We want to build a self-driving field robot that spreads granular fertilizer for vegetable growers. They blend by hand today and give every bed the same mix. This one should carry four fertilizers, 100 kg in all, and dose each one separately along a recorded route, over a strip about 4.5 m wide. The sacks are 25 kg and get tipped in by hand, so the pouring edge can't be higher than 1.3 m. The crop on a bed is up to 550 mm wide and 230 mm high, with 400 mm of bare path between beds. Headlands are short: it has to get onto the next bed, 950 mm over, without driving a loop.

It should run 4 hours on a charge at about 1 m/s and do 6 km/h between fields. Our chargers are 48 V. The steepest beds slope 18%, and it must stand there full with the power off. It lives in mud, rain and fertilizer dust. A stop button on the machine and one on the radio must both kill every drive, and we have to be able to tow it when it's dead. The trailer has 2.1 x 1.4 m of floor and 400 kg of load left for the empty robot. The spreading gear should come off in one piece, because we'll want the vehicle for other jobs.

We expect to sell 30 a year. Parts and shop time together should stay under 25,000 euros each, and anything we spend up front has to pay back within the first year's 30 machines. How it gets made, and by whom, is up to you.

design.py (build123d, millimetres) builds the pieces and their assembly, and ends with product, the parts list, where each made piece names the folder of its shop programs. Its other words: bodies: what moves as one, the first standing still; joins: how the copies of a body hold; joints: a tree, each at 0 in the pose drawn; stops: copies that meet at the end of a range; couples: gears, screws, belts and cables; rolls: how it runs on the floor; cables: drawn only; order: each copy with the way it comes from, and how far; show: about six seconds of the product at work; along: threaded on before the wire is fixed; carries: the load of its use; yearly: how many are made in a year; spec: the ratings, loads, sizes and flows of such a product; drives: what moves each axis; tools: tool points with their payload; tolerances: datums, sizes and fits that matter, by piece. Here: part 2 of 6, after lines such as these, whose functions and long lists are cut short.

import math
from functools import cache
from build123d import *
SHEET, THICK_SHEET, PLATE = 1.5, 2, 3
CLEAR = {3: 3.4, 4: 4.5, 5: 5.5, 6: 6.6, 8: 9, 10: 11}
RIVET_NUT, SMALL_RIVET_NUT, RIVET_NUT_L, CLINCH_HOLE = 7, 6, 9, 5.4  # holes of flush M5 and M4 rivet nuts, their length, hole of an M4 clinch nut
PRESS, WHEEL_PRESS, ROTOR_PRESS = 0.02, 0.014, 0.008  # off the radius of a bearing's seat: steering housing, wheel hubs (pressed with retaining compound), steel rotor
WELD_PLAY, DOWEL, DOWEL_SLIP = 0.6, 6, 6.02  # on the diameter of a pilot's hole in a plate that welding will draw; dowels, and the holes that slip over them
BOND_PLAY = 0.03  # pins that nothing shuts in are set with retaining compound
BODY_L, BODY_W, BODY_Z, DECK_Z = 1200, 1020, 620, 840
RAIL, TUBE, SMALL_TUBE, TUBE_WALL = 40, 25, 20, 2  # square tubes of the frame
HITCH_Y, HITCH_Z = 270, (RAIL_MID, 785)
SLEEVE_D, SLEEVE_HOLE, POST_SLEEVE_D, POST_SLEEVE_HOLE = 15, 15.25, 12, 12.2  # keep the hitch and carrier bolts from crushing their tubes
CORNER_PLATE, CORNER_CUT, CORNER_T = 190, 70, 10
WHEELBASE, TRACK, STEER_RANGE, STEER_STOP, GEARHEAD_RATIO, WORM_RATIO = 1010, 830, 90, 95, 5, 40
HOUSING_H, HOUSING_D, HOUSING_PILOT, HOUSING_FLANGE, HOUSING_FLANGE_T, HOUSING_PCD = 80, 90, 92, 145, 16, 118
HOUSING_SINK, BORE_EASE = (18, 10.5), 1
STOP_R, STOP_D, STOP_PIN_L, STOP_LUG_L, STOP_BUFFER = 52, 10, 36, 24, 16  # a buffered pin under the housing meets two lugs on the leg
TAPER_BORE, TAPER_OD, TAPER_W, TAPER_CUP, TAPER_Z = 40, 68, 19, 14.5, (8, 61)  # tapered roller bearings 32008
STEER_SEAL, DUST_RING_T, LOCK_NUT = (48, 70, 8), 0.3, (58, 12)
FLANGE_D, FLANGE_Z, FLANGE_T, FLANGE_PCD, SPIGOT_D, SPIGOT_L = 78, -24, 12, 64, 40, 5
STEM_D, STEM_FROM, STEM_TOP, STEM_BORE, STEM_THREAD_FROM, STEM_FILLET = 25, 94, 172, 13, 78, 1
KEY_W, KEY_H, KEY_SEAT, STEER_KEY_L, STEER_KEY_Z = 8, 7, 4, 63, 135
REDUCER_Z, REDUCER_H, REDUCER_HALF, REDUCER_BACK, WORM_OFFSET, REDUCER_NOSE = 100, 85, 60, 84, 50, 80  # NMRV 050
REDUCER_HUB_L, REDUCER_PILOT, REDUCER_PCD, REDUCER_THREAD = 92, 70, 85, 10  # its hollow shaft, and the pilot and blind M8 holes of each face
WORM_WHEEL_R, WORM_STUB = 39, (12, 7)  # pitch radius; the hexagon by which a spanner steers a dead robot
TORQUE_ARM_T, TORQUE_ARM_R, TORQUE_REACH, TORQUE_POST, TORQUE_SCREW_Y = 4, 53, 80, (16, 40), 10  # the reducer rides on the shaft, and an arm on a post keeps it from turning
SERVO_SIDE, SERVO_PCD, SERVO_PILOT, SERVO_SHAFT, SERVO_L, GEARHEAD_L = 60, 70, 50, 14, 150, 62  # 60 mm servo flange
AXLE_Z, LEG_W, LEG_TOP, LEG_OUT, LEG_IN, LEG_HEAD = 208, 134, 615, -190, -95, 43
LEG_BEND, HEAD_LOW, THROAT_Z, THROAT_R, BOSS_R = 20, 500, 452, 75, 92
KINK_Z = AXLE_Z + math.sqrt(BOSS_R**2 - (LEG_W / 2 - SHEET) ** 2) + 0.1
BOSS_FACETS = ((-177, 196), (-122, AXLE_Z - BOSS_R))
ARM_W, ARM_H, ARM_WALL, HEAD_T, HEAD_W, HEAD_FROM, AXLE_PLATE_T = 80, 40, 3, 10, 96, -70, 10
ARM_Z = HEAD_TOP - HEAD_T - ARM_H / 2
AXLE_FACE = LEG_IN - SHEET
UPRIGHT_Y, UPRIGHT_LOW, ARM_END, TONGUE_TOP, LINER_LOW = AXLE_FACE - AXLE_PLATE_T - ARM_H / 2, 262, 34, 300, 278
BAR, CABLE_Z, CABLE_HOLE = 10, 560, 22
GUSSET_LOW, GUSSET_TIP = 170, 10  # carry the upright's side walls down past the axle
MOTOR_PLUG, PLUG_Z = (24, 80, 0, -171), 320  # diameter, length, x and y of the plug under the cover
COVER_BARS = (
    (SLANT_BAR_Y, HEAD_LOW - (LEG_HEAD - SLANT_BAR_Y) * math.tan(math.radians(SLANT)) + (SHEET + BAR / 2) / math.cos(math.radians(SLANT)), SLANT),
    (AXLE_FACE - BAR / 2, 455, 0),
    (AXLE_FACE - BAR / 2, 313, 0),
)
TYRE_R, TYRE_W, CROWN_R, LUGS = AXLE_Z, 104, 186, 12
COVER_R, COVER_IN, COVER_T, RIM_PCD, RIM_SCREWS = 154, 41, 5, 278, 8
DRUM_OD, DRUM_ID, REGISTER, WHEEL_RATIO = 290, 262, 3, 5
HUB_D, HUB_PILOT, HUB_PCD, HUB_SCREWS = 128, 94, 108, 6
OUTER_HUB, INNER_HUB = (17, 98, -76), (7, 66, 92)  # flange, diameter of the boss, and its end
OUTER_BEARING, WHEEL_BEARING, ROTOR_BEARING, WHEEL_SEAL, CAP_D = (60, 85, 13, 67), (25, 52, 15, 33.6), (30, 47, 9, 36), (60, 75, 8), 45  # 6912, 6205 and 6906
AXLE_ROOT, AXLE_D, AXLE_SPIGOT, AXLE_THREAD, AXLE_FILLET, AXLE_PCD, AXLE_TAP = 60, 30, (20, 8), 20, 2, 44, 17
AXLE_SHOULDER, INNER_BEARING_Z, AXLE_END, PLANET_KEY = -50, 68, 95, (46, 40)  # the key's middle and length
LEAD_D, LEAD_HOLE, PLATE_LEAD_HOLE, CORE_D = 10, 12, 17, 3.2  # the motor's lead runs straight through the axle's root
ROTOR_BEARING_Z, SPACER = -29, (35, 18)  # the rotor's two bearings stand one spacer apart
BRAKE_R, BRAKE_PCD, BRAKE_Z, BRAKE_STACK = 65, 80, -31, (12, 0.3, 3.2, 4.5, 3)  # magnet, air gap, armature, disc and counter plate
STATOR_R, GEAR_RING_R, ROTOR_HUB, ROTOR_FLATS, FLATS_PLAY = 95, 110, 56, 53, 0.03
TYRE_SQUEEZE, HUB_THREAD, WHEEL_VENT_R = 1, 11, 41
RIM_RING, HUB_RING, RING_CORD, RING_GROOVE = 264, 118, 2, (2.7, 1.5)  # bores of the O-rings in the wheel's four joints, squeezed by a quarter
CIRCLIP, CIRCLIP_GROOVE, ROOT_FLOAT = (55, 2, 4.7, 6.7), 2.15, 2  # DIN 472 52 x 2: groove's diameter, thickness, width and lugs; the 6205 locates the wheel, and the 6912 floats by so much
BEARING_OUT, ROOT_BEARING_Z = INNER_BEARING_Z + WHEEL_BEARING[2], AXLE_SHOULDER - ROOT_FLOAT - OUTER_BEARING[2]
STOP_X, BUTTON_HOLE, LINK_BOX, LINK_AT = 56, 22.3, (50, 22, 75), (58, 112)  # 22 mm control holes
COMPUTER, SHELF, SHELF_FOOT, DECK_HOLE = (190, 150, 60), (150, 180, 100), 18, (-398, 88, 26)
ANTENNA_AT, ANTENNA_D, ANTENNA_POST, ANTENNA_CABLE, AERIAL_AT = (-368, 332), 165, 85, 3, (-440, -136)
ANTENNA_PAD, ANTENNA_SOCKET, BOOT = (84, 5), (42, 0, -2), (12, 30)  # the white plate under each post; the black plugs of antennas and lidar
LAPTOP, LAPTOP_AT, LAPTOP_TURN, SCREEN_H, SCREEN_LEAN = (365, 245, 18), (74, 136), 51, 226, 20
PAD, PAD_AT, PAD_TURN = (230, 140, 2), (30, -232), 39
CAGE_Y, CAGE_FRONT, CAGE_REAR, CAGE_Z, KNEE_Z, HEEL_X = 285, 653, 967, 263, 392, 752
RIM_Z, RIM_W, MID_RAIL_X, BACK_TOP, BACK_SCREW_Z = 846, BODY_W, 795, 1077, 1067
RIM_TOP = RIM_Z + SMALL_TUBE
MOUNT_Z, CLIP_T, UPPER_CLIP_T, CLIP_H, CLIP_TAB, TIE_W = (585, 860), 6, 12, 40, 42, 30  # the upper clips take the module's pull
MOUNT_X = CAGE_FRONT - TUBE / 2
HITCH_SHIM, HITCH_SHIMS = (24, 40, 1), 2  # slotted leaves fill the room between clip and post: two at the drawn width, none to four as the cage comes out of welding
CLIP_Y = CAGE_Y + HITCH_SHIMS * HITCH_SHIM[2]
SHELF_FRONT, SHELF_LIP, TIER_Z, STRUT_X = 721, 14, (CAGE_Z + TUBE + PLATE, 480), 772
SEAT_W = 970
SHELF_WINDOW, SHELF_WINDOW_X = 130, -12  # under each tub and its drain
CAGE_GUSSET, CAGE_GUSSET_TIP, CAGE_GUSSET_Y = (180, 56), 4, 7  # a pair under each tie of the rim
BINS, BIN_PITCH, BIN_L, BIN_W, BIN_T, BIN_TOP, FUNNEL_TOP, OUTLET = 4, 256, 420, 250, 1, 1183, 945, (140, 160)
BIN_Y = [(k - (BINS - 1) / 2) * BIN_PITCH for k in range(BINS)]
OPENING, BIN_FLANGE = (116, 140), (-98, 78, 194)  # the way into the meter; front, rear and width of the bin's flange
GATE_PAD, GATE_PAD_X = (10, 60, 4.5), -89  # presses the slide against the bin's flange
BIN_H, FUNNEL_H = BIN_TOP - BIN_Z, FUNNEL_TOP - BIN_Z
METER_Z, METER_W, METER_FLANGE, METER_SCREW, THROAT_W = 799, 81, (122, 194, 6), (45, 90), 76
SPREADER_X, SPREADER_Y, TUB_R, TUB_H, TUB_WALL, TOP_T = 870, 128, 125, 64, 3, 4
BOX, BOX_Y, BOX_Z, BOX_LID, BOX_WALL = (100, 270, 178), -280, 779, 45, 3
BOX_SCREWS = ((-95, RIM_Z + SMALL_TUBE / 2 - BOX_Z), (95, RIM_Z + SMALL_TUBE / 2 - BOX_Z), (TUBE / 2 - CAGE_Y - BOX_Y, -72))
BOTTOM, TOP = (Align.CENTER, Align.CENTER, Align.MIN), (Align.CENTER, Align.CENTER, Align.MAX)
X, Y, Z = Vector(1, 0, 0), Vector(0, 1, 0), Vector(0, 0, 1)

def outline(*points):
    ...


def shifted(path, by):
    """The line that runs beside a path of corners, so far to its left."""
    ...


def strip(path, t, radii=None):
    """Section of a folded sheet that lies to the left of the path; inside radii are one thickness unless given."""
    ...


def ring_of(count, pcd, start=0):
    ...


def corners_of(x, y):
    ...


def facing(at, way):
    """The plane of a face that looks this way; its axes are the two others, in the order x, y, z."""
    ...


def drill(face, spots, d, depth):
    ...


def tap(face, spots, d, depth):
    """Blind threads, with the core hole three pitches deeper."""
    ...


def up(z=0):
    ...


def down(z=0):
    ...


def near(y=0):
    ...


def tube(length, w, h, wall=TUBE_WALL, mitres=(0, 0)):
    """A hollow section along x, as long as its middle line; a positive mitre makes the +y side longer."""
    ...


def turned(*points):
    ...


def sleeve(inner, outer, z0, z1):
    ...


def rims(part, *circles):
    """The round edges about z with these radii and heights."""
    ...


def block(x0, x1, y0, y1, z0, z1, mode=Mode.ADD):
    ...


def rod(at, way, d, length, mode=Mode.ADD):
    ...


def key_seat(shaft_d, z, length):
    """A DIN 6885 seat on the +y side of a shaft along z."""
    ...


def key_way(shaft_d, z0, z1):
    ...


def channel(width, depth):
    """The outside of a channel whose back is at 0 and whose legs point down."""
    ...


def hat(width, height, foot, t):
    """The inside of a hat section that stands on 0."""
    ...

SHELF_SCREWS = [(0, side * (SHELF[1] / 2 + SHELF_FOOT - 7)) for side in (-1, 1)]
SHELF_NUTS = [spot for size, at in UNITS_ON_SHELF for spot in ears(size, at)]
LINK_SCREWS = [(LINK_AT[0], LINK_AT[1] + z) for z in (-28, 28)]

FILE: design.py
def make_instrument_shelf():
    with BuildPart() as p:
        extrude(Plane.YZ * strip(hat(SHELF[1], SHELF[2], SHELF_FOOT, THICK_SHEET), THICK_SHEET), amount=SHELF[0] / 2, both=True)
        drill(up(THICK_SHEET), SHELF_SCREWS, CLEAR[4], THICK_SHEET)
        drill(up(SHELF[2]), SHELF_NUTS, CLINCH_HOLE, THICK_SHEET)
    return p.part


def make_link_box():
    """The lidar's interface box, which also leads the antennas' cables into the hood."""
    length, depth, height = LINK_BOX
    with BuildPart() as p:
        block(-length / 2, length / 2, -depth, 0, -height / 2, height / 2)
        fillet(p.edges().filter_by(Axis.Y), 4)
        for x in (-11, 11):
            rod((x, -depth / 2, -height / 2), -Z, 14, 8)
        drill(facing((0, 0, 0), Y), [(0, z - LINK_AT[1]) for _, z in LINK_SCREWS], 4, 10)
    return p.part


def make_stop_switch():
    with BuildPart() as p:
        Cylinder(16, 29, align=BOTTOM)
        Cylinder(11, 45, align=TOP)
    return p.part


def make_stop_knob():
    with BuildPart() as p:
        turned((0, 0), (24, 0), (26, 38), (22, 41), (0, 41))
    return p.part


def make_antenna_pad():
    d, t = ANTENNA_PAD
    with BuildPart() as p:
        Cylinder(d / 2, t, align=TOP)
        drill(up(), [(0, 0)], CLEAR[6], t)
    return p.part


def make_antenna_post():
    with BuildPart() as p:
        turned((0, 0), (38, 0), (38, 6), (15, 10), (14, ANTENNA_POST), (7.94, ANTENNA_POST), (7.94, ANTENNA_POST + 14), (0, ANTENNA_POST + 14))  # 5/8-11 stud
        drill(down(), [(0, 0)], 6, 14)
    return p.part


def make_antenna_base():
    with BuildPart() as p:
        turned((0, 0), (22, 0), (26, 12), (62, 20), (ANTENNA_D / 2 - 2, 28), (ANTENNA_D / 2 - 2, 29), (0, 29))
        rod(ANTENNA_SOCKET, Z, BOOT[0], 22)
        drill(down(), [(0, 0)], 15.88, 18)
    return p.part


def make_antenna_bumper():
    with BuildPart() as p:
        Cylinder(ANTENNA_D / 2 + 1, 7, align=BOTTOM)
        fillet(p.edges().filter_by(GeomType.CIRCLE), 2)
    return p.part


def make_antenna_dome():
    with BuildPart() as p:
        with BuildSketch(Plane.XZ):
            with BuildLine():
                ThreePointArc((ANTENNA_D / 2 - 1, 0), (45, 21), (0, 29))
                Polyline((0, 29), (0, 0), (ANTENNA_D / 2 - 1, 0))
            make_face()
        revolve(axis=Axis.Z)
    return p.part


def make_aerial():
    with BuildPart() as p:
        turned((0, 0), (15, 0), (15, 10), (8, 30), (3, 34), (3, 48), (0, 48))
        drill(down(), [(0, 0)], 6, 14)
    return p.part


def make_laptop():
    """Its hinge lies along x at the origin."""
    width, depth, height = LAPTOP
    with BuildPart() as p:
        block(-width / 2, width / 2, -depth, 0, 0, height)
        fillet(p.edges().filter_by(Axis.Z), 8)
        with Locations((0, -88, height)), GridLocations(0, 19, 1, 6):
            Box(width - 36, 16, 1.5, align=BOTTOM)
        block(-65, 40, -232, -160, height - 0.6, height, Mode.SUBTRACT)
        with BuildSketch(Plane((0, 0, height - 6), x_dir=X, z_dir=(-Y).rotate(Axis.X, -SCREEN_LEAN))):
            RectangleRounded(width, SCREEN_H, 8, align=(Align.CENTER, Align.MIN))
        extrude(amount=7)
    return p.part


def make_laptop_screen():
    with BuildPart() as p:
        block(12 - LAPTOP[0] / 2, LAPTOP[0] / 2 - 12, -7.6, -7, 36, SCREEN_H - 11)
    return p.part


def make_mouse_pad():
    with BuildPart() as p:
        with BuildSketch():
            RectangleRounded(*PAD[:2], 8)
        extrude(amount=PAD[2])
    return p.part


def mouse_section(scale_by, z, x=0):
    with BuildSketch(Plane.XY.offset(z)) as section:
        with Locations((x, 0)):
            Ellipse(50 * scale_by, 30 * scale_by)
    return section.sketch


def make_mouse():
    with BuildPart() as p:
        loft([mouse_section(0.94, 0), mouse_section(1, 7), mouse_section(0.96, 14)])
    return p.part


def make_mouse_shell():
    with BuildPart() as p:
        loft([mouse_section(0.95, 0), mouse_section(0.74, 11, -3), mouse_section(0.3, 19, -6)])
    return p.part


def make_power_brick():
    with BuildPart() as p:
        Box(112, 46, 28, align=BOTTOM)
        fillet(p.edges().filter_by(Axis.X), 4)
    return p.part


# Steering

SLIDE = 0.01  # off the radius of a seat that a ring is pushed on to by hand
WORM_Z, WORM_D, FLANGE_DOWEL = REDUCER_H / 2, 2 * (WORM_OFFSET - WORM_WHEEL_R), (0, -FLANGE_PCD / 2)
REDUCER_SCREWS, TORQUE_SCREWS = ring_of(4, REDUCER_PCD, 45), [(-TORQUE_REACH, side * TORQUE_SCREW_Y) for side in (-1, 1)]
TORQUE_POST_L = REDUCER_Z - TORQUE_ARM_T - HOUSING_FLANGE_T - CORNER_T
STOP_LUGS = [ring_of(1, 2 * STOP_R, side * (STEER_STOP + 2 * math.degrees(math.asin((STOP_BUFFER + STOP_D) / (4 * STOP_R)))) - 90)[0] for side in (-1, 1)]


def make_steering_housing():
    seat, lower, upper = TAPER_OD / 2 - PRESS, TAPER_Z[0] + TAPER_W, TAPER_Z[1]
    pilot, pilot_top = HOUSING_PILOT / 2 - 0.02, HOUSING_FLANGE_T + CORNER_T + 2
    with BuildPart() as p:
        turned(
            (STEER_SEAL[1] / 2, 0), (HOUSING_FLANGE / 2, 0), (HOUSING_FLANGE / 2, HOUSING_FLANGE_T), (pilot, HOUSING_FLANGE_T), (pilot, pilot_top),
            (HOUSING_D / 2, pilot_top + 2), (HOUSING_D / 2, HOUSING_H), (seat, HOUSING_H), (seat, upper), (seat - 3, upper), (seat - 3, lower), (seat, lower),
            (seat, TAPER_Z[0] + 1), (STEER_SEAL[1] / 2, TAPER_Z[0]),
        )
        chamfer(rims(p.part, (STEER_SEAL[1] / 2, 0), (HOUSING_FLANGE / 2, 0), (HOUSING_D / 2, HOUSING_H), (seat, HOUSING_H)), 0.8)
        drill(down(), ring_of(4, HOUSING_PCD, 45), CLEAR[10], HOUSING_FLANGE_T)
        drill(down(), ring_of(4, HOUSING_PCD, 45), *HOUSING_SINK)
        drill(down(), [(0, -STOP_R)], STOP_D + BOND_PLAY, HOUSING_FLANGE_T)
    return p.part


def make_torque_post():
    """Along x, with its top at the +x end."""
    with BuildPart() as p:
        Box(TORQUE_POST_L, TORQUE_POST[1], TORQUE_POST[0])
        tap(facing((TORQUE_POST_L / 2, 0, 0), X), [(y, 0) for _, y in TORQUE_SCREWS], 8, 15)
    return p.part


def make_torque_arm():
    """Under the reducer's face. Its screws are tightened when the reducer has found its place on the shaft; at 170 N m they bear 2.1 kN of the 4.8 that their friction holds."""
    with BuildPart() as p:
        with BuildSketch():
            Circle(TORQUE_ARM_R)
            RectangleRounded(TORQUE_REACH + TORQUE_POST[0] / 2 + 2, TORQUE_POST[1] + 4, 4, align=(Align.MAX, Align.CENTER))
        extrude(amount=-TORQUE_ARM_T)
        drill(up(), [(0, 0)], REDUCER_PILOT + 0.3, TORQUE_ARM_T)
        drill(up(), REDUCER_SCREWS + TORQUE_SCREWS, CLEAR[8], TORQUE_ARM_T)
    return p.part


def make_steering_shaft():
    """A blow of 0.5 g at a laden rear wheel bends the lower seat with 86 MPa, 165 in its fillet; C45 endures 195."""
    seat, stem, land, spigot = TAPER_BORE / 2 - SLIDE, STEM_D / 2 - SLIDE, STEER_SEAL[0] / 2, SPIGOT_D / 2 - 0.02
    low, collar, bore, ease = FLANGE_Z - SPIGOT_L, FLANGE_Z + FLANGE_T, STEM_BORE / 2, BORE_EASE * math.sqrt(3)
    with BuildPart() as p:
        turned(
            (bore, low + ease), (bore + BORE_EASE, low), (spigot, low), (spigot, FLANGE_Z), (FLANGE_D / 2, FLANGE_Z), (FLANGE_D / 2, collar), (land, collar), (land, TAPER_Z[0]),
            (seat, TAPER_Z[0]), (seat, STEM_FROM), (stem, STEM_FROM), (stem, STEM_TOP), (bore + BORE_EASE, STEM_TOP), (bore, STEM_TOP - ease),
        )
        chamfer(rims(p.part, (spigot, low), (FLANGE_D / 2, collar), (land, TAPER_Z[0]), (seat, STEM_FROM), (stem, STEM_TOP)), 1)
        fillet(rims(p.part, (land, collar), (seat, TAPER_Z[0]), (stem, STEM_FROM)), STEM_FILLET)
        drill(down(FLANGE_Z), ring_of(6, FLANGE_PCD), CLEAR[8], FLANGE_T)
        drill(down(FLANGE_Z), [FLANGE_DOWEL], DOWEL_SLIP, FLANGE_T)
        key_seat(STEM_D, STEER_KEY_Z, STEER_KEY_L)
    return p.part


def make_taper_cone():
    """Cone and rollers of a 32008; its large end is on z = 0."""
    bore, race, face = TAPER_BORE / 2, TAPER_OD / 2 - 2.6, TAPER_W - TAPER_CUP
    with BuildPart() as p:
        turned((bore + STEM_FILLET, 0), (bore + 6, 0), (bore + 6, 2), (race, face), (race - 3, TAPER_W - 1), (bore + 4, TAPER_W), (bore, TAPER_W), (bore, STEM_FILLET))
    return p.part


def make_taper_cup():
    outside, face = TAPER_OD / 2, TAPER_W - TAPER_CUP
    with BuildPart() as p:
        turned((outside - 2.5, face), (outside, face), (outside, TAPER_W), (outside - 5.7, TAPER_W))
    return p.part


def make_dust_ring():
    """Clamped on the upper cone, it keeps the grease in the housing."""
    path = [(TAPER_BORE / 2, 0), (LOCK_NUT[0] / 2, 0), (TAPER_OD / 2 - 1, TAPER_CUP - TAPER_W + 0.1)]
    with BuildPart() as p:
        turned(*path, *[(v.X, v.Y) for v in shifted(path, DUST_RING_T)[::-1]])
    return p.part


def make_lip_seal(bore, outside, width):
    a, b = bore / 2, outside / 2
    with BuildPart() as p:
        turned((a + 1, 0), (b, 0), (b, width - 0.5), (b - 1.5, width - 0.5), (b - 1.5, 2), (a + 3, 2), (a + 2, width - 2), (a, width - 3))
    return p.part


def make_lock_nut():
    outside, height = LOCK_NUT[0] / 2, LOCK_NUT[1]
    with BuildPart() as p:
        turned((TAPER_BORE / 2, 0), (outside - 4, 0), (outside, 2), (outside, height), (TAPER_BORE / 2, height))
        with PolarLocations(outside, 4):
            Box(5, 6, 2 * height, mode=Mode.SUBTRACT)
    return p.part


def make_key(length):
    with BuildPart() as p:
        with BuildSketch(Plane.XZ):
            SlotOverall(length, KEY_W, rotation=90)
        extrude(amount=-KEY_H)
    return p.part


def make_steering_reducer():
    """The case, on z = 0 and alike on both faces; the worm runs along x and is driven from the -x end."""
    half, worm = REDUCER_HALF, (0, WORM_OFFSET, WORM_Z)
    with BuildPart() as p:
        with BuildSketch():
            with Locations((0, (REDUCER_BACK - half) / 2)):
                RectangleRounded(2 * half, half + REDUCER_BACK, 18)
        extrude(amount=REDUCER_H)
        for z in (12, REDUCER_H - 20):  # cooling grooves
            block(-32, 32, -half, 5 - half, z, z + 8, Mode.SUBTRACT)
        rod((0, 0, -2.5), Z, REDUCER_PILOT, REDUCER_H + 5)
        rod(worm, -X, 56, REDUCER_NOSE)
        block(-REDUCER_NOSE, 12 - REDUCER_NOSE, WORM_OFFSET - 32, WORM_OFFSET + 32, WORM_Z - 32, WORM_Z + 32)
        rod((0, 0, -3), Z, 40.2, REDUCER_H + 6, Mode.SUBTRACT)
        rod((0, 0, WORM_Z - 14.1), Z, 2 * WORM_WHEEL_R + 6, 28.2, Mode.SUBTRACT)  # room for the wheel's teeth
        nose = facing((-REDUCER_NOSE, WORM_OFFSET, WORM_Z), -X)
        for d, depth in ((SERVO_PILOT, 4), (32.2, 40.1), (WORM_D + 0.2, REDUCER_NOSE + half)):
            drill(nose, [(0, 0)], d, depth)
        drill(nose, ring_of(4, SERVO_PCD, 45), 5, 12)
        for face in (down(), up(REDUCER_H)):
            drill(face, REDUCER_SCREWS, 8, REDUCER_THREAD)
    return p.part


def make_reducer_output():
    low, high = WORM_Z - REDUCER_HUB_L / 2, WORM_Z + REDUCER_HUB_L / 2
    with BuildPart() as p:
        sleeve(STEM_D / 2, 20, low, high)
        chamfer(rims(p.part, (STEM_D / 2, low), (STEM_D / 2, high)), 1)
        sleeve(STEM_D / 2, WORM_WHEEL_R - 0.2, WORM_Z - 14, WORM_Z + 14)
        key_way(STEM_D, low, high)
    return p.part


def servo_bore(z):
    """Takes a servo's keyed shaft, whose flange lies at this height."""
    rod((0, 0, z), Z, SERVO_SHAFT, 32, Mode.SUBTRACT)
    block(-2.5, 2.5, 0, SERVO_SHAFT / 2 + 2.3, z, z + 32, Mode.SUBTRACT)


def make_reducer_worm():
    """Along z from the gearhead's flange."""
    end = REDUCER_NOSE + REDUCER_HALF
    with BuildPart() as p:
        turned((0, 6), (16, 6), (16, 40), (WORM_D / 2, 40), (WORM_D / 2, end), (0, end))
        hexagon(WORM_STUB[0], end, end + WORM_STUB[1])
        servo_bore(0)
    return p.part


def make_gearhead():
    """Its output flange is on z = 0; the motor's screws pass through its corners."""
    with BuildPart() as p:
        with BuildSketch():
            RectangleRounded(SERVO_SIDE, SERVO_SIDE, 4)
        extrude(amount=-GEARHEAD_L)
        Cylinder(SERVO_PILOT / 2 - 0.02, 3, align=BOTTOM)
        drill(up(), ring_of(4, SERVO_PCD, 45), CLEAR[5], GEARHEAD_L)
        drill(up(3), [(0, 0)], SERVO_SHAFT + 0.1, 12)
        drill(down(-GEARHEAD_L), [(0, 0)], SERVO_PILOT, 4)
        drill(down(-GEARHEAD_L), [(0, 0)], 26.1, 32)
        rod((0, 0, -8), -Z, 46, 24, Mode.SUBTRACT)
    return p.part


def make_gearhead_output():
    with BuildPart() as p:
        turned((0, -26), (22.5, -26), (22.5, -8.1), (SERVO_SHAFT / 2, -8.1), (SERVO_SHAFT / 2, 30), (0, 30))
        block(-2.5, 2.5, 0, SERVO_SHAFT / 2 + 2, 8, 28)
    return p.part


def make_gearhead_sun():
    with BuildPart() as p:
        turned((0, 6 - GEARHEAD_L), (13, 6 - GEARHEAD_L), (13, -31.9), (18, -31.9), (18, -26.1), (0, -26.1))
        servo_bore(-GEARHEAD_L)
    return p.part


def make_steering_motor():
    """Its flange is on z = 0 and its body below, with the encoder at the tail."""
    with BuildPart() as p:
        with BuildSketch():
            RectangleRounded(SERVO_SIDE, SERVO_SIDE, 4)
        extrude(amount=-SERVO_L + 30)
        with Locations(*[(x, y, -7) for x, y in corners_of(SERVO_SIDE / 2 - 3, SERVO_SIDE / 2 - 3)]):
            Box(16, 16, SERVO_L, align=TOP, mode=Mode.SUBTRACT)
        rod((0, 0, -SERVO_L), Z, 52, 30)
        Cylinder(SERVO_PILOT / 2 - 0.02, 3, align=BOTTOM)
        for z in (-100, -130):  # power and encoder sockets
            block(-9, 9, 20, SERVO_SIDE / 2 + 8, z - 9, z + 9)
        drill(up(), ring_of(4, SERVO_PCD, 45), CLEAR[5], 7)
        drill(up(3), [(0, 0)], SERVO_SHAFT + 0.1, 16)
        rod((0, 0, -12), -Z, 33, 84, Mode.SUBTRACT)
    return p.part


def make_steering_rotor():
    with BuildPart() as p:
        turned((0, -95.9), (16, -95.9), (16, -12.1), (SERVO_SHAFT / 2, -12.1), (SERVO_SHAFT / 2, 30), (0, 30))
        block(-2.5, 2.5, 0, SERVO_SHAFT / 2 + 2, 8, 28)
    return p.part


# Leg

ARM_L, UPRIGHT_L = ARM_END - UPRIGHT_Y, ARM_Z - UPRIGHT_LOW
FACE_PATH = [(LEG_HEAD, LEG_TOP), (LEG_OUT, LEG_TOP), (LEG_OUT, KINK_Z), *BOSS_FACETS]
FACE_INSIDE = shifted(FACE_PATH, SHEET)
LINER_PATH = [(LEG_IN, LINER_LOW), (LEG_IN, THROAT_Z), (LEG_HEAD, HEAD_LOW), (LEG_HEAD, LEG_TOP - SHEET - 1)]
LEAD_AT, *AXLE_SCREWS = ring_of(6, AXLE_PCD, -90)  # the lead takes the top place, where the joint is pressed shut
BRAKE_SCREWS, STATOR_PIN = ring_of(3, BRAKE_PCD, 90), (0, AXLE_PCD / 2)


def make_leg_arm():
    with BuildPart() as p:
        tube(ARM_L, ARM_H, ARM_W, ARM_WALL, mitres=(45, 0))
        drill(facing((0, ARM_H / 2, 0), Y), [(ARM_L / 2 - ARM_END, 0)], CABLE_HOLE, ARM_WALL)  # cable way
    return p.part


def make_leg_upright():
    with BuildPart() as p:
        tube(UPRIGHT_L, ARM_H, ARM_W, ARM_WALL, mitres=(0, 45))
        drill(facing((0, ARM_H / 2, 0), Y), [(CABLE_Z - UPRIGHT_LOW - UPRIGHT_L / 2, 0)], CABLE_HOLE, ARM_WALL)  # cable way
    return p.part


def make_head_plate():
    with BuildPart() as p:
        with BuildSketch():
            with Locations((0, (HEAD_FROM + LEG_HEAD - SHEET) / 2)):
                RectangleRounded(HEAD_W, LEG_HEAD - SHEET - HEAD_FROM, 5)
            with Locations(*STOP_LUGS):
                Circle(STOP_D + 3)
        extrude(amount=-HEAD_T)
        drill(up(), [(0, 0)], SPIGOT_D + WELD_PLAY, HEAD_T)
        drill(up(), ring_of(6, FLANGE_PCD), 8, HEAD_T)
        drill(up(), [FLANGE_DOWEL], DOWEL, HEAD_T)
        drill(up(), STOP_LUGS, STOP_D + BOND_PLAY, HEAD_T)
    return p.part


def make_axle_plate():
    """In the wheel's directions: its tongue, toward -y, is welded to the upright."""
    top = AXLE_Z - TONGUE_TOP
    with BuildPart() as p:
        with BuildSketch():
            with Locations((0, (top + HEAD_W / 2) / 2)):
                RectangleRounded(HEAD_W, HEAD_W / 2 - top, 6)
        extrude(amount=-AXLE_PLATE_T)
        drill(up(), [(0, 0)], AXLE_SPIGOT[0] + WELD_PLAY, AXLE_PLATE_T)
        drill(up(), AXLE_SCREWS, CLEAR[8], AXLE_PLATE_T)
        drill(up(), [LEAD_AT], PLATE_LEAD_HOLE, AXLE_PLATE_T)
    return p.part


def make_axle_gusset():
    """Under a side wall of the upright, on the back of the axle plate."""
    back = AXLE_FACE - AXLE_PLATE_T
    with BuildPart() as p:
        extrude(Plane.YZ * outline((back, GUSSET_LOW), (back, UPRIGHT_LOW), (back - ARM_H, UPRIGHT_LOW), (back - GUSSET_TIP, GUSSET_LOW)), amount=ARM_WALL / 2, both=True)
    return p.part


def make_line_plug(d, length, x, y):
    """A plug and socket in the run of a cable, in a saddle on the upright."""
    with BuildPart() as p:
        rod((x, y, PLUG_Z), Z, d, length)
        chamfer(p.edges().filter_by(GeomType.CIRCLE), d / 10)
        block(x - d / 4, x + d / 4, y, UPRIGHT_Y - ARM_H / 2 - 2, PLUG_Z + 0.3 * length, PLUG_Z + 0.7 * length)
        block(x - 7, x + 7, UPRIGHT_Y - ARM_H / 2 - 2, UPRIGHT_Y - ARM_H / 2, PLUG_Z + 0.1 * length, PLUG_Z + 0.9 * length)
    return p.part


def make_cover_bar():
    half = LEG_W / 2 - SHEET - 0.1
    with BuildPart() as p:
        Box(2 * half, BAR, BAR)
        for end in (X, -X):
            tap(facing(end * half, end), [(0, 0)], 4, 11)
    return p.part


def make_leg_liner():
    """Closes the cover toward the wheel, down to the boss."""
    with BuildPart() as p:
        extrude(Plane.YZ * strip(LINER_PATH, SHEET, [THROAT_R, SHEET]), amount=LEG_W / 2 - SHEET - 0.5, both=True)
        with BuildSketch(Plane.XZ.offset(-LEG_IN)):
            with Locations((0, AXLE_Z)):
                Circle(BOSS_R - 4)
                Rectangle(LEG_W - 14, LINER_LOW - AXLE_Z, align=(Align.CENTER, Align.MIN))
                Circle(AXLE_ROOT / 2 + 4, mode=Mode.SUBTRACT)
        extrude(amount=SHEET)
    return p.part


def make_leg_cheek():
    with BuildPart() as p:
        with BuildSketch(Plane.YZ) as cheek:
            Polygon((LEG_OUT + SHEET, KINK_Z), (LEG_IN, KINK_Z), *LINER_PATH[1:3], (LEG_HEAD, LEG_TOP - SHEET), (LEG_OUT + SHEET, LEG_TOP - SHEET), align=None)
            fillet(cheek.vertices().sort_by_distance((*LINER_PATH[1], 0))[0], THROAT_R)
            fillet(cheek.vertices().sort_by_distance((LEG_OUT, LEG_TOP, 0))[0], LEG_BEND)
            with Locations(*[(y, z) for y, z, _ in COVER_BARS]):
                Circle(CLEAR[4] / 2, mode=Mode.SUBTRACT)
        extrude(amount=SHEET / 2, both=True)
    return p.part


def make_leg_face():
    """Top, outer face and the two facets of the boss, folded from one blank."""
    with BuildLine() as path:
        FilletPolyline(*FACE_INSIDE[:-1], FACE_INSIDE[-1] * 1.1 - FACE_INSIDE[-2] * 0.1, radius=[LEG_BEND, SHEET, SHEET])
    with BuildPart() as shape:
        with BuildSketch(Plane.XZ):
            with Locations((0, AXLE_Z)):
                Circle(BOSS_R - SHEET)
                Rectangle(LEG_W, LEG_TOP, align=(Align.CENTER, Align.MIN))
        extrude(amount=LEG_OUT * 2, both=True)
    with BuildPart() as p:
        for edge in path.edges():
            face = (Face.extrude(Plane.YZ.offset(-BOSS_R) * edge, X * 2 * BOSS_R) & shape.part).faces()[0]
            thicken(face, amount=math.copysign(SHEET, face.normal_at().dot(face.center() - Vector(0, LEG_IN, HEAD_LOW - 100))))
        with BuildSketch(Plane.XY.offset(LEG_TOP)):  # passes the steering flange and the stop pin
            Circle(STOP_R + STOP_BUFFER / 2 + 2)
            with Locations((0, LEG_HEAD)):
                SlotCenterToCenter(2 * LEG_HEAD, FLANGE_D + 6, rotation=90)
        extrude(amount=-SHEET, mode=Mode.SUBTRACT)
    return p.part


BOSS_START = math.degrees(math.asin((LEG_W / 2 - SHEET - 1) / BOSS_R))


def make_boss_ring():
    """A rolled strip whose outer edge follows the facets."""
    with BuildLine(Plane.XZ.offset(-LEG_IN)) as arc:
        CenterArc((0, AXLE_Z), BOSS_R - SHEET, 90 + BOSS_START, 360 - 2 * BOSS_START)
    edge = shifted(FACE_PATH[1:], SHEET + 0.1)
    with BuildPart() as room:
        extrude(Plane.YZ * outline(*edge[:-1], edge[-1] * 1.2 - edge[-2] * 0.2, (0, 0), (0, LEG_TOP)), amount=2 * BOSS_R, both=True)
    with BuildPart() as p:
        face = (Face.extrude(arc.edge(), Y * LEG_OUT) & room.part).faces()[0]
        thicken(face, amount=math.copysign(SHEET, -face.normal_at((0, LEG_IN, AXLE_Z - BOSS_R)).Z))
    return p.part


# Wheel

COVER_OUT = COVER_IN + COVER_T
HUB_HOLES = ring_of(HUB_SCREWS, HUB_PCD)
ROTOR_BEARINGS_Z = (ROTOR_BEARING_Z, ROTOR_BEARING_Z + ROTOR_BEARING[2] + SPACER[1])
SPACERS_Z = [z + ROTOR_BEARING[2] for z in ROTOR_BEARINGS_Z]
CARRIER_Z, ROTOR_WEB = SPACERS_Z[1] + SPACER[1], (-6, -3)
BRAKE_FACES = [BRAKE_Z + sum(BRAKE_STACK[:n]) for n in range(len(BRAKE_STACK) + 1)]


def make_axle():
    """Its root is screwed to the leg; the hub nut clamps stator, rotor bearings, carrier and inner bearing against its shoulder."""
    root, seat, journal, thread, spigot = AXLE_ROOT / 2 - SLIDE, AXLE_D / 2 - SLIDE, WHEEL_BEARING[0] / 2 - SLIDE, AXLE_THREAD / 2, AXLE_SPIGOT[0] / 2
    tail, step, nut = AXLE_FACE - AXLE_SPIGOT[1], INNER_BEARING_Z - 1, BEARING_OUT - 3
    with BuildPart() as p:
        turned(
            (0, tail), (spigot, tail), (spigot, AXLE_FACE), (root, AXLE_FACE), (root, AXLE_SHOULDER), (seat, AXLE_SHOULDER),
            (seat, step), (journal, step), (journal, nut), (thread, nut), (thread, AXLE_END), (0, AXLE_END),
        )
        chamfer(rims(p.part, (spigot, tail), (root, AXLE_FACE), (seat, step), (journal, nut), (thread, AXLE_END)), 1)
        fillet(rims(p.part, (seat, AXLE_SHOULDER)), AXLE_FILLET)
        key_seat(AXLE_D, *PLANET_KEY)
        tap(down(AXLE_FACE), AXLE_SCREWS, 8, AXLE_TAP)
        drill(down(AXLE_FACE), [LEAD_AT], LEAD_HOLE, AXLE_SHOULDER - AXLE_FACE + AXLE_FILLET)
        drill(down(AXLE_FACE), [STATOR_PIN], DOWEL, AXLE_SHOULDER - AXLE_FACE)  # reamed on from the lowest screw's hole
    return p.part


def make_axle_seal():
    """A rubber bush round the motor's lead, drawn as it is before it is squeezed into its hole."""
    barrel = LEAD_HOLE / 2 + 0.3
    with BuildPart() as p:
        turned((LEAD_D / 2, -3), (barrel + 1.5, -3), (barrel + 1.5, 0), (barrel, 0), (barrel, 10), (barrel - 0.6, 12), (LEAD_D / 2, 12))
    return p.part


def make_rotor_spacer():
    with BuildPart() as p:
        sleeve(AXLE_D / 2 + 0.1, SPACER[0] / 2, 0, SPACER[1])
        chamfer(p.edges().filter_by(GeomType.CIRCLE), 0.4)
    return p.part


def ring_groove(bore, face, way):
    """For an O-ring, in a face at this height that looks up (1) or down (-1)."""
    width, depth = RING_GROOVE
    revolve(Plane.XZ * outline(*[(bore / 2 + r, face - way * z) for r, z in ((0, 0), (width, 0), (width, depth), (0, depth))]), Axis.Z, mode=Mode.SUBTRACT)


def make_o_ring(bore):
    with BuildPart() as p:
        Torus((bore + RING_CORD) / 2, RING_CORD / 2)
    return p.part


def make_circlip():
    outside, t, width, lug = CIRCLIP
    with BuildPart() as p:
        with BuildSketch():
            Circle(outside / 2)
            Circle(outside / 2 - width, mode=Mode.SUBTRACT)
            with Locations((outside / 2 - lug + 2.7, -6), (outside / 2 - lug + 2.7, 6)):
                Circle(2.7)
                Circle(1.25, mode=Mode.SUBTRACT)
            Rectangle(outside, 6, align=(Align.MIN, Align.CENTER), mode=Mode.SUBTRACT)
        extrude(amount=t)
    return p.part


def make_wheel_vent():
    """Its membrane lets the wheel breathe, so that a cooling wheel draws no water in."""
    with BuildPart() as p:
        hexagon(10, 0, 5)
        Cylinder(3, 8, align=TOP)
        drill(down(-8), [(0, 0)], 2.5, 11)
    return p.part


def make_wheel_cover():
    bore, register, lip = HUB_PILOT / 2, DRUM_ID / 2 - 0.03, COVER_IN - REGISTER
    with BuildPart() as p:
        turned((bore, COVER_IN), (register - 6, COVER_IN), (register - 4, lip), (register, lip), (register, COVER_IN), (COVER_R, COVER_IN), (COVER_R, COVER_OUT), (bore, COVER_OUT))
        chamfer(rims(p.part, (register, lip), (bore, COVER_OUT)), 0.6)
        ring_groove(RIM_RING, COVER_IN, -1)
        drill(up(COVER_OUT), ring_of(RIM_SCREWS, RIM_PCD) + HUB_HOLES, CLEAR[6], COVER_T)
    return p.part

def make_outer_hub():
    flange, boss, end = -COVER_OUT - OUTER_HUB[0], OUTER_HUB[1] / 2, OUTER_HUB[2]
    pilot, seat, seal, back = HUB_PILOT / 2 - 0.02, OUTER_BEARING[1] / 2 - WHEEL_PRESS, WHEEL_SEAL[1] / 2, ROOT_BEARING_Z
    with BuildPart() as p:
        turned(
            (seat + 0.5, -COVER_IN), (pilot, -COVER_IN), (pilot, -COVER_OUT), (HUB_D / 2, -COVER_OUT), (HUB_D / 2, flange), (boss, flange), (boss, end),
            (seal, end), (seal, back), (seat, back), (seat, AXLE_SHOULDER), (seat + 0.5, AXLE_SHOULDER + 1.5),
        )
        chamfer(rims(p.part, (pilot, -COVER_IN), (seal, end)), 0.6)
        chamfer(rims(p.part, (HUB_D / 2, flange), (boss, end)), 1.5)
        ring_groove(HUB_RING, -COVER_OUT, 1)
        tap(up(-COVER_OUT), HUB_HOLES, 6, HUB_THREAD)
    return p.part


def make_inner_hub():
    """Its pilot centres both the cover and the ring gear on the bearing."""
    flange, boss, end = COVER_OUT + INNER_HUB[0], INNER_HUB[1] / 2, INNER_HUB[2]
    pilot, seat, nose, back = HUB_PILOT / 2 - 0.02, WHEEL_BEARING[1] / 2 - WHEEL_PRESS, COVER_IN - 5, BEARING_OUT
    with BuildPart() as p:
        turned(
            (seat + 0.5, nose), (pilot, nose), (pilot, COVER_OUT), (HUB_D / 2, COVER_OUT), (HUB_D / 2, flange), (boss, flange), (boss, end),
            (CAP_D / 2, end), (CAP_D / 2, back), (seat, back), (seat, INNER_BEARING_Z - 8), (seat + 0.5, INNER_BEARING_Z - 9.5),
        )
        chamfer(rims(p.part, (pilot, nose), (CAP_D / 2, end)), 0.6)
        chamfer(rims(p.part, (HUB_D / 2, flange), (boss, end)), 1.5)
        drill(up(INNER_BEARING_Z), [(0, 0)], CIRCLIP[0], CIRCLIP_GROOVE)
        ring_groove(HUB_RING, COVER_OUT, -1)
        drill(up(flange), HUB_HOLES, CLEAR[6], INNER_HUB[0])
        drill(up(flange), [(0, WHEEL_VENT_R)], 6, flange - nose)
    return p.part


def make_wheel_drum():
    with BuildPart() as p:
        sleeve(DRUM_ID / 2, DRUM_OD / 2, -COVER_IN, COVER_IN)
        chamfer(p.edges().filter_by(GeomType.CIRCLE), 0.8)
        for face in (up(COVER_IN), down(-COVER_IN)):
            tap(face, ring_of(RIM_SCREWS, RIM_PCD), 6, 13)
    return p.part


def make_tyre():
    """A solid tyre with herringbone lugs; its foot is clamped between the covers."""
    bore, foot, wall = DRUM_OD / 2 - 0.5, COVER_IN + TYRE_SQUEEZE, TYRE_W / 2 - 4
    half = [(bore, foot), (COVER_R + 0.5, foot), (COVER_R + 0.5, wall), (COVER_R + 6, wall + 1), (COVER_R + 8, wall - 1), (CROWN_R - 12, wall), (CROWN_R - 3, wall - 12), (CROWN_R, 14)]
    tread = [(COVER_R + 11, wall - 3), (CROWN_R - 9, TYRE_W / 2), (TYRE_R - 6, TYRE_W / 2), (TYRE_R, TYRE_W / 2 - 8)]
    lugs = []
    for side in (1, -1):
        with BuildPart() as lug:
            plan = [(u, side * w) for u, w in ((-36, -7), (-20, -10), (22, 34), (30, 60), (6, 60), (0, 38))][::side]
            extrude(Plane.YZ.offset(COVER_R) * outline(*plan), amount=TYRE_R - COVER_R + 2)
            revolve(Plane.YZ * outline(*tread[::-1], *[(r, -z) for r, z in tread]), Axis.Z, mode=Mode.INTERSECT)
        lugs.append(lug.part)
    with BuildPart() as p:
        turned(*half[::-1], *[(r, -z) for r, z in half])
        for k, lug in enumerate(lugs):
            with PolarLocations(0, LUGS, start_angle=k * 180 / LUGS):
                add(lug)
    return p.part


def make_hub_stator():
    """On its hub, whose slot leads the cores from the axle's hole out to the windings."""
    bore, web, seat = AXLE_D / 2, BRAKE_Z - 4, BRAKE_R + 0.05
    with BuildPart() as p:
        turned(
            (bore + AXLE_FILLET, AXLE_SHOULDER), (32.5, AXLE_SHOULDER), (32.5, AXLE_SHOULDER + 4), (30, web), (76, web), (76, -16), (68, -16), (68, BRAKE_Z + 3),
            (seat, BRAKE_Z + 3), (seat, BRAKE_Z), (SPACER[0] / 2, BRAKE_Z), (SPACER[0] / 2, ROTOR_BEARING_Z), (bore, ROTOR_BEARING_Z), (bore, AXLE_SHOULDER + AXLE_FILLET),
        )
        with Locations((0, 0, -23)), PolarLocations(83.5, 18):  # wound teeth
            Box(16, 20, 22)
        sleeve(STATOR_R - 4, STATOR_R, -30, -16)
        block(-LEAD_HOLE / 2, LEAD_HOLE / 2, -bore - 1.5, -BRAKE_R - 2, AXLE_SHOULDER, BRAKE_Z, Mode.SUBTRACT)
        drill(down(AXLE_SHOULDER), [STATOR_PIN], DOWEL + 0.1, 9)
        drill(up(BRAKE_Z), BRAKE_SCREWS, CLEAR[5], BRAKE_Z - web)
    return p.part


def rotor_hub(play):
    """The hub with two flats, on which the brake's disc and the sun gear slide."""
    with BuildSketch(Plane.XY.offset(ROTOR_BEARING_Z)) as hub:
        Circle(ROTOR_HUB / 2 + play)
        Rectangle(2 * ROTOR_HUB, ROTOR_FLATS + 2 * play, mode=Mode.INTERSECT)
    return hub.sketch


def make_hub_rotor():
    """Its closed web keeps the gears' grease from the brake."""
    seat, end, inside = ROTOR_BEARING[1] - 2 * ROTOR_PRESS, SPACERS_Z[1], STATOR_R + 0.6
    with BuildPart() as p:
        turned((inside, -31), (STATOR_R + 8, -31), (STATOR_R + 8, ROTOR_WEB[1]), (0, ROTOR_WEB[1]), (0, ROTOR_WEB[0]), (inside, ROTOR_WEB[0]))
        extrude(rotor_hub(0), amount=end - ROTOR_BEARING_Z)
        drill(up(end), [(0, 0)], seat - 4, end - ROTOR_BEARING_Z)
        for face in (up(end), down(ROTOR_BEARING_Z)):
            drill(face, [(0, 0)], seat, ROTOR_BEARING[2])
    return p.part


def make_sun_gear():
    """It floats between the rotor's web and the carrier, and centres itself among the planets; its plastic shield runs in the ring gear and keeps the grease off motor and brake."""
    bore, teeth, cup, shield = SPACER[0] / 2 + 0.5, GEAR_RING_R / WHEEL_RATIO, SPACERS_Z[1] + 2.5, GEAR_RING_R - 0.8
    with BuildPart() as p:
        turned((bore, ROTOR_WEB[1]), (33, ROTOR_WEB[1]), (33, cup - 1.5), (shield, cup - 1.5), (shield, cup), (teeth, cup), (teeth, CARRIER_Z - 0.3), (bore, CARRIER_Z - 0.3))
        extrude(rotor_hub(FLATS_PLAY), amount=SPACERS_Z[1] + 0.5 - ROTOR_BEARING_Z, mode=Mode.SUBTRACT)
    return p.part


def make_planet_carrier():
    """120 N m at the peak bears on the key's 32 mm of straight flank with 83 MPa, all inside a closed hub."""
    bore, sun, plate = AXLE_D / 2, GEAR_RING_R / WHEEL_RATIO, CARRIER_Z + 6
    with BuildPart() as p:
        nose = [(r, INNER_BEARING_Z - z) for r, z in ((24, 5), (20, 4), (20, 1), (16.8, 1), (16.8, 0), (bore, 0))]  # passes inside the circlip
        turned((bore, CARRIER_Z), (76, CARRIER_Z), (76, plate), (24, plate), *nose)
        with Locations((0, 0, CARRIER_Z - 15)), PolarLocations((GEAR_RING_R + sun) / 2, 3, start_angle=30):
            Cylinder((GEAR_RING_R - sun) / 2 - 0.3, 14, align=BOTTOM)
            Cylinder(8, 16, align=BOTTOM)
        key_way(AXLE_D, CARRIER_Z, INNER_BEARING_Z)
    return p.part


def make_ring_gear():
    web, rim = COVER_IN - 8, GEAR_RING_R + 6
    with BuildPart() as p:
        turned((GEAR_RING_R, 8), (rim, 8), (rim, web + 2), (HUB_D / 2, web + 2), (HUB_D / 2, COVER_IN), (HUB_PILOT / 2, COVER_IN), (HUB_PILOT / 2, web), (GEAR_RING_R, web))
        drill(up(COVER_IN), HUB_HOLES, 6, COVER_IN - web)
    return p.part


BRAKE_BORE, BRAKE_PILLARS = ROTOR_HUB / 2 + 3, ring_of(3, 2 * BRAKE_R - 10, 30)


def make_brake_magnet():
    """Coil and springs, with the counter plate on three pillars; the air gap is set inside the unit."""
    back, face, _, _, plate, end = BRAKE_FACES
    with BuildPart() as p:
        sleeve(BRAKE_BORE, BRAKE_R, back, face)
        for x, y in BRAKE_PILLARS:
            rod((x, y, face), Z, 7, plate - face)
        sleeve(BRAKE_BORE, BRAKE_R, plate, end)
        drill(down(back), BRAKE_SCREWS, 5, 8)
    return p.part


def make_brake_armature():
    with BuildPart() as p:
        sleeve(BRAKE_BORE, BRAKE_R, *BRAKE_FACES[2:4])
        drill(up(BRAKE_FACES[3]), BRAKE_PILLARS, 7.2, BRAKE_STACK[2])
    return p.part


def make_brake_disc():
    with BuildPart() as p:
        rod((0, 0, BRAKE_FACES[3]), Z, 2 * BRAKE_R - 20, BRAKE_STACK[3])
        extrude(rotor_hub(FLATS_PLAY), amount=-ROTOR_BEARING_Z, mode=Mode.SUBTRACT)
    return p.part


def make_hub_cap():
    outside = CAP_D / 2
    with BuildPart() as p:
        turned((outside - 2, -7), (outside, -7), (outside, 0), (outside + 4, 0), (outside + 4, 2), (outside - 2, 7), (0, 7), (0, 5), (outside - 2, 4))
    return p.part


def make_inner_ring(bore, outside, width, shoulder, balls=False):
    with BuildPart() as p:
        sleeve(bore / 2, shoulder / 2, 0, width)
        if balls:
            sleeve(shoulder / 2, shoulder / 2 + 3, width / 4, 3 * width / 4)
    return p.part


def make_outer_ring(bore, outside, width, shoulder, balls=False):
    with BuildPart() as p:
        sleeve(shoulder / 2 + 0.3, outside / 2, 0, width)
        if balls:
            rod((0, 0, width / 4 - 0.05), Z, shoulder + 6.1, width / 2 + 0.1, Mode.SUBTRACT)
    return p.part


# Carrier

KNEE = math.degrees(math.atan2(HEEL_X - CAGE_FRONT, KNEE_Z - CAGE_Z))
CAGE_LINE = shifted([(CAGE_FRONT, RIM_Z), (CAGE_FRONT, KNEE_Z), (HEEL_X, CAGE_Z), (CAGE_REAR, CAGE_Z), (CAGE_REAR, RIM_Z)], TUBE / 2)
CAGE_LENGTHS = [(b - a).length for a, b in zip(CAGE_LINE, CAGE_LINE[1:])]
RIM_L, BACK_POST_L = CAGE_REAR - CAGE_FRONT - SMALL_TUBE, BACK_TOP - SMALL_TUBE / 2 - RIM_TOP
SPREADERS_AT = [(SPREADER_X, side * SPREADER_Y, z) for z in TIER_Z for side in (-1, 1)]
WIDE = 2  # the upper left spreader has the wide mouth


def turned_by(spots, angle):
    return [tuple(Vector(x, y).rotate(Axis.Z, angle))[:2] for x, y in spots]


def tub_bosses(wide):
    return [(-73, -105), (-73, 105), (57, 115), (38, -128) if wide else (57, -115)]


def tub_feet(wide):
    """The wide mouth's boss lies over the shelf's fold, so that tub has a foot of its own."""
    return [*tub_bosses(wide)[:3], (-33, -124)] if wide else tub_bosses(wide)


def shelf_holes(tier):
    return [(SPREADER_X + x, SPREADERS_AT[k][1] + y) for k in (2 * tier, 2 * tier + 1) for x, y in tub_feet(k == WIDE)]


def make_cage_front_post():
    with BuildPart() as p:
        tube(CAGE_LENGTHS[0], TUBE, TUBE, mitres=(0, -KNEE / 2))
    return p.part


def make_cage_slant():
    with BuildPart() as p:
        tube(CAGE_LENGTHS[1], TUBE, TUBE, mitres=(-KNEE / 2, KNEE / 2 - 45))
    return p.part


def make_cage_runner():
    with BuildPart() as p:
        tube(CAGE_LENGTHS[2], TUBE, TUBE, mitres=(KNEE / 2 - 45, -45))
    return p.part


def make_cage_rear_post():
    with BuildPart() as p:
        tube(CAGE_LENGTHS[3], TUBE, TUBE, mitres=(-45, 0))
        drill(near(-TUBE / 2), [(BOX_Z + BOX_SCREWS[2][1] - RIM_Z + CAGE_LENGTHS[3] / 2, 0)], RIVET_NUT, TUBE_WALL)
    return p.part


def make_cage_cross_tube():
    with BuildPart() as p:
        tube(2 * (CAGE_Y - TUBE), TUBE, TUBE)
    return p.part


def make_mount_post():
    with BuildPart() as p:
        tube(MOUNT_Z[1] - MOUNT_Z[0], TUBE, TUBE)
        drill(near(-TUBE / 2), [(z - sum(MOUNT_Z) / 2, 0) for z in HITCH_Z], POST_SLEEVE_HOLE, TUBE)
    return p.part


def make_post_sleeve():
    with BuildPart() as p:
        sleeve(CLEAR[8] / 2, POST_SLEEVE_D / 2, 0, TUBE)
    return p.part


def make_hitch_clip():
    """An angle between the rear wall, at x = 0, and the outside of a mount post, at y = 0."""
    arm = MOUNT_X - BODY_L / 2
    with BuildPart() as p:
        extrude(strip([(0, CLIP_TAB - CLIP_T), (0, -CLIP_T), (arm + 14, -CLIP_T)], CLIP_T), amount=CLIP_H / 2, both=True)
        drill(facing((0, 0, 0), -X), [(CLIP_Y - HITCH_Y, 0)], CLEAR[10], CLIP_T)
        drill(near(-CLIP_T), [(arm, 0)], CLEAR[8], CLIP_T)
    return p.part


def make_upper_hitch_clip():
    """Cut from 40 mm plate and thick on the body, where three times the pull of a full module bends it with 164 MPa."""
    t, arm, tab = UPPER_CLIP_T, MOUNT_X - BODY_L / 2, CLIP_TAB - CLIP_T
    with BuildPart() as p:
        with BuildSketch() as side:
            Polygon((0, tab), (0, -CLIP_T), (arm + 14, -CLIP_T), (arm + 14, 0), (t, 0), (t, tab), align=None)
            fillet(side.vertices().sort_by_distance((t, 0, 0))[0], CLIP_T)
        extrude(amount=CLIP_H / 2, both=True)
        drill(facing((0, 0, 0), -X), [(CLIP_Y - HITCH_Y, 0)], CLEAR[10], t)
        drill(near(-CLIP_T), [(arm, 0)], CLEAR[8], CLIP_T)
    return p.part


def make_hitch_shim():
    """Hangs on its bolt, which lies along z."""
    width, height, t = HITCH_SHIM
    with BuildPart() as p:
        with BuildSketch():
            RectangleRounded(width, height, 3)
            SlotCenterPoint((0, -height / 2), (0, 0), CLEAR[8], mode=Mode.SUBTRACT)
        extrude(amount=t)
    return p.part


def make_rim_side():
    with BuildPart() as p:
        tube(RIM_L, SMALL_TUBE, SMALL_TUBE, mitres=(-45, -45))
    return p.part


def rim_rail():
    tube(RIM_W - SMALL_TUBE, SMALL_TUBE, SMALL_TUBE, mitres=(-45, -45))


def make_rim_front():
    with BuildPart() as p:
        rim_rail()
    return p.part


def make_rim_rear():
    with BuildPart() as p:
        rim_rail()
        drill(near(-SMALL_TUBE / 2), [(BOX_Y + y, 0) for y, _ in BOX_SCREWS[:2]], RIVET_NUT, TUBE_WALL)
    return p.part


def make_rim_middle():
    with BuildPart() as p:
        tube(RIM_W - 2 * SMALL_TUBE, SMALL_TUBE, SMALL_TUBE)
    return p.part


TIE_L = MID_RAIL_X - CAGE_FRONT - 1.5 * SMALL_TUBE


def make_rim_tie():
    """Closes the cage's side over its front post."""
    with BuildPart() as p:
        tube(TIE_L, TIE_W, SMALL_TUBE)
    return p.part


REAR_TIE_L = CAGE_REAR - MID_RAIL_X - 1.5 * SMALL_TUBE


def make_rear_tie():
    with BuildPart() as p:
        tube(REAR_TIE_L, SMALL_TUBE, SMALL_TUBE)
    return p.part


def make_cage_gusset():
    """From the front post, at the carrier's upper bolt, under both ties: with full bins they bend with under 30 MPa."""
    length, depth = CAGE_GUSSET
    with BuildPart() as p:
        extrude(Plane.XZ * outline((0, 0), (0, -depth), (CAGE_GUSSET_TIP, -depth), (length, -CAGE_GUSSET_TIP), (length, 0)), amount=PLATE / 2, both=True)
    return p.part


def make_back_post():
    with BuildPart() as p:
        tube(BACK_POST_L, SMALL_TUBE, SMALL_TUBE, mitres=(0, -45))
    return p.part


def make_back_rail():
    with BuildPart() as p:
        rim_rail()
        drill(up(SMALL_TUBE / 2), [(y, 0) for y in BIN_Y], RIVET_NUT, TUBE_WALL)
    return p.part


BIN_SCREWS = [(0, -METER_SCREW[1]), (0, METER_SCREW[1])]  # hold the bin and its slide when the meter is off
FLANGE_HOLES = corners_of(*METER_SCREW) + BIN_SCREWS


def make_seat_plate():
    front, rear = BIN_FLANGE[0] - 4, BIN_FLANGE[1]
    with BuildPart() as p:
        with BuildSketch():
            with Locations(((front + rear) / 2, 0)):
                RectangleRounded(rear - front, SEAT_W, 4)
            with Locations(*[(0, y) for y in BIN_Y]):
                RectangleRounded(*OPENING, 2, mode=Mode.SUBTRACT)
                with Locations((GATE_PAD_X, 0)):
                    Rectangle(GATE_PAD[0] + 1, GATE_PAD[1] + 1, mode=Mode.SUBTRACT)
                with Locations(*FLANGE_HOLES):
                    Circle(CLEAR[5] / 2, mode=Mode.SUBTRACT)
        extrude(amount=PLATE)
    return p.part


SHELF_WINDOWS = [(SHELF_WINDOW_X, -SPREADER_Y), (SHELF_WINDOW_X, SPREADER_Y)]


def make_lower_shelf():
    front, rear = HEEL_X + 4, CAGE_REAR - 10
    with BuildPart() as p:
        with BuildSketch():
            with Locations(((front + rear) / 2 - SPREADER_X, 0)):
                RectangleRounded(rear - front, 2 * (CAGE_Y - TUBE - 8), 30)
        extrude(amount=-PLATE)
        drill(up(), [(x - SPREADER_X, y) for x, y in shelf_holes(0)], CLEAR[4], PLATE)
        drill(up(), SHELF_WINDOWS, SHELF_WINDOW, PLATE)
    return p.part


def make_upper_shelf():
    front, half = SHELF_FRONT - SPREADER_X, CAGE_Y - TUBE
    with BuildPart() as p:
        extrude(Plane.YZ.offset(front) * strip(channel(2 * half, SHELF_LIP), THICK_SHEET), amount=CAGE_REAR - SHELF_FRONT)
        with BuildSketch():  # the lower tier's hoses pass here
            with Locations((front, -SPREADER_Y - 24), (front, SPREADER_Y + 24)):
                RectangleRounded(64, 130, 20)
        extrude(amount=-THICK_SHEET, mode=Mode.SUBTRACT)
        drill(up(), [(x - SPREADER_X, y) for x, y in shelf_holes(1)], CLEAR[4], THICK_SHEET)
        drill(up(), SHELF_WINDOWS, SHELF_WINDOW, THICK_SHEET)
    return p.part


STRUT_L = TIER_Z[1] - THICK_SHEET - TIER_Z[0]


def make_shelf_strut():
    with BuildPart() as p:
        tube(STRUT_L, SMALL_TUBE, SMALL_TUBE)
    return p.part


# Hopper; a bin's origin is the middle of its outlet


def bin_wall(out, outlet, half, outlet_half):
    """An upright wall at y = -out with its part of the funnel, which narrows from half to outlet_half."""
    run, gap = Vector(0, BIN_T - out + outlet, FUNNEL_H), 0.1
    foot = Y * -outlet + run.normalized() * BIN_T * -run.Y / run.Z  # the sheet's outer edge stands on the bin's floor
    extrude(Plane.YZ * strip([(foot.Y, foot.Z), (BIN_T - out, FUNNEL_H), (BIN_T - out, BIN_H)], BIN_T), amount=half - BIN_T - gap, both=True)
    slope = Plane((0, -outlet, 0), x_dir=X, z_dir=X.cross(run))
    for side in (-1, 1):
        corner = [(outlet_half - gap, 0), (outlet_half - gap, -1), (half, -1), (half, run.length), (half - BIN_T - gap, run.length)]
        extrude(slope * outline(*[(side * u, v) for u, v in corner][::side]), amount=2 * BIN_T, both=True, mode=Mode.SUBTRACT)


def make_bin_side():
    with BuildPart() as p:
        bin_wall(BIN_W / 2, OUTLET[1] / 2, BIN_L / 2, OUTLET[0] / 2)
    return p.part
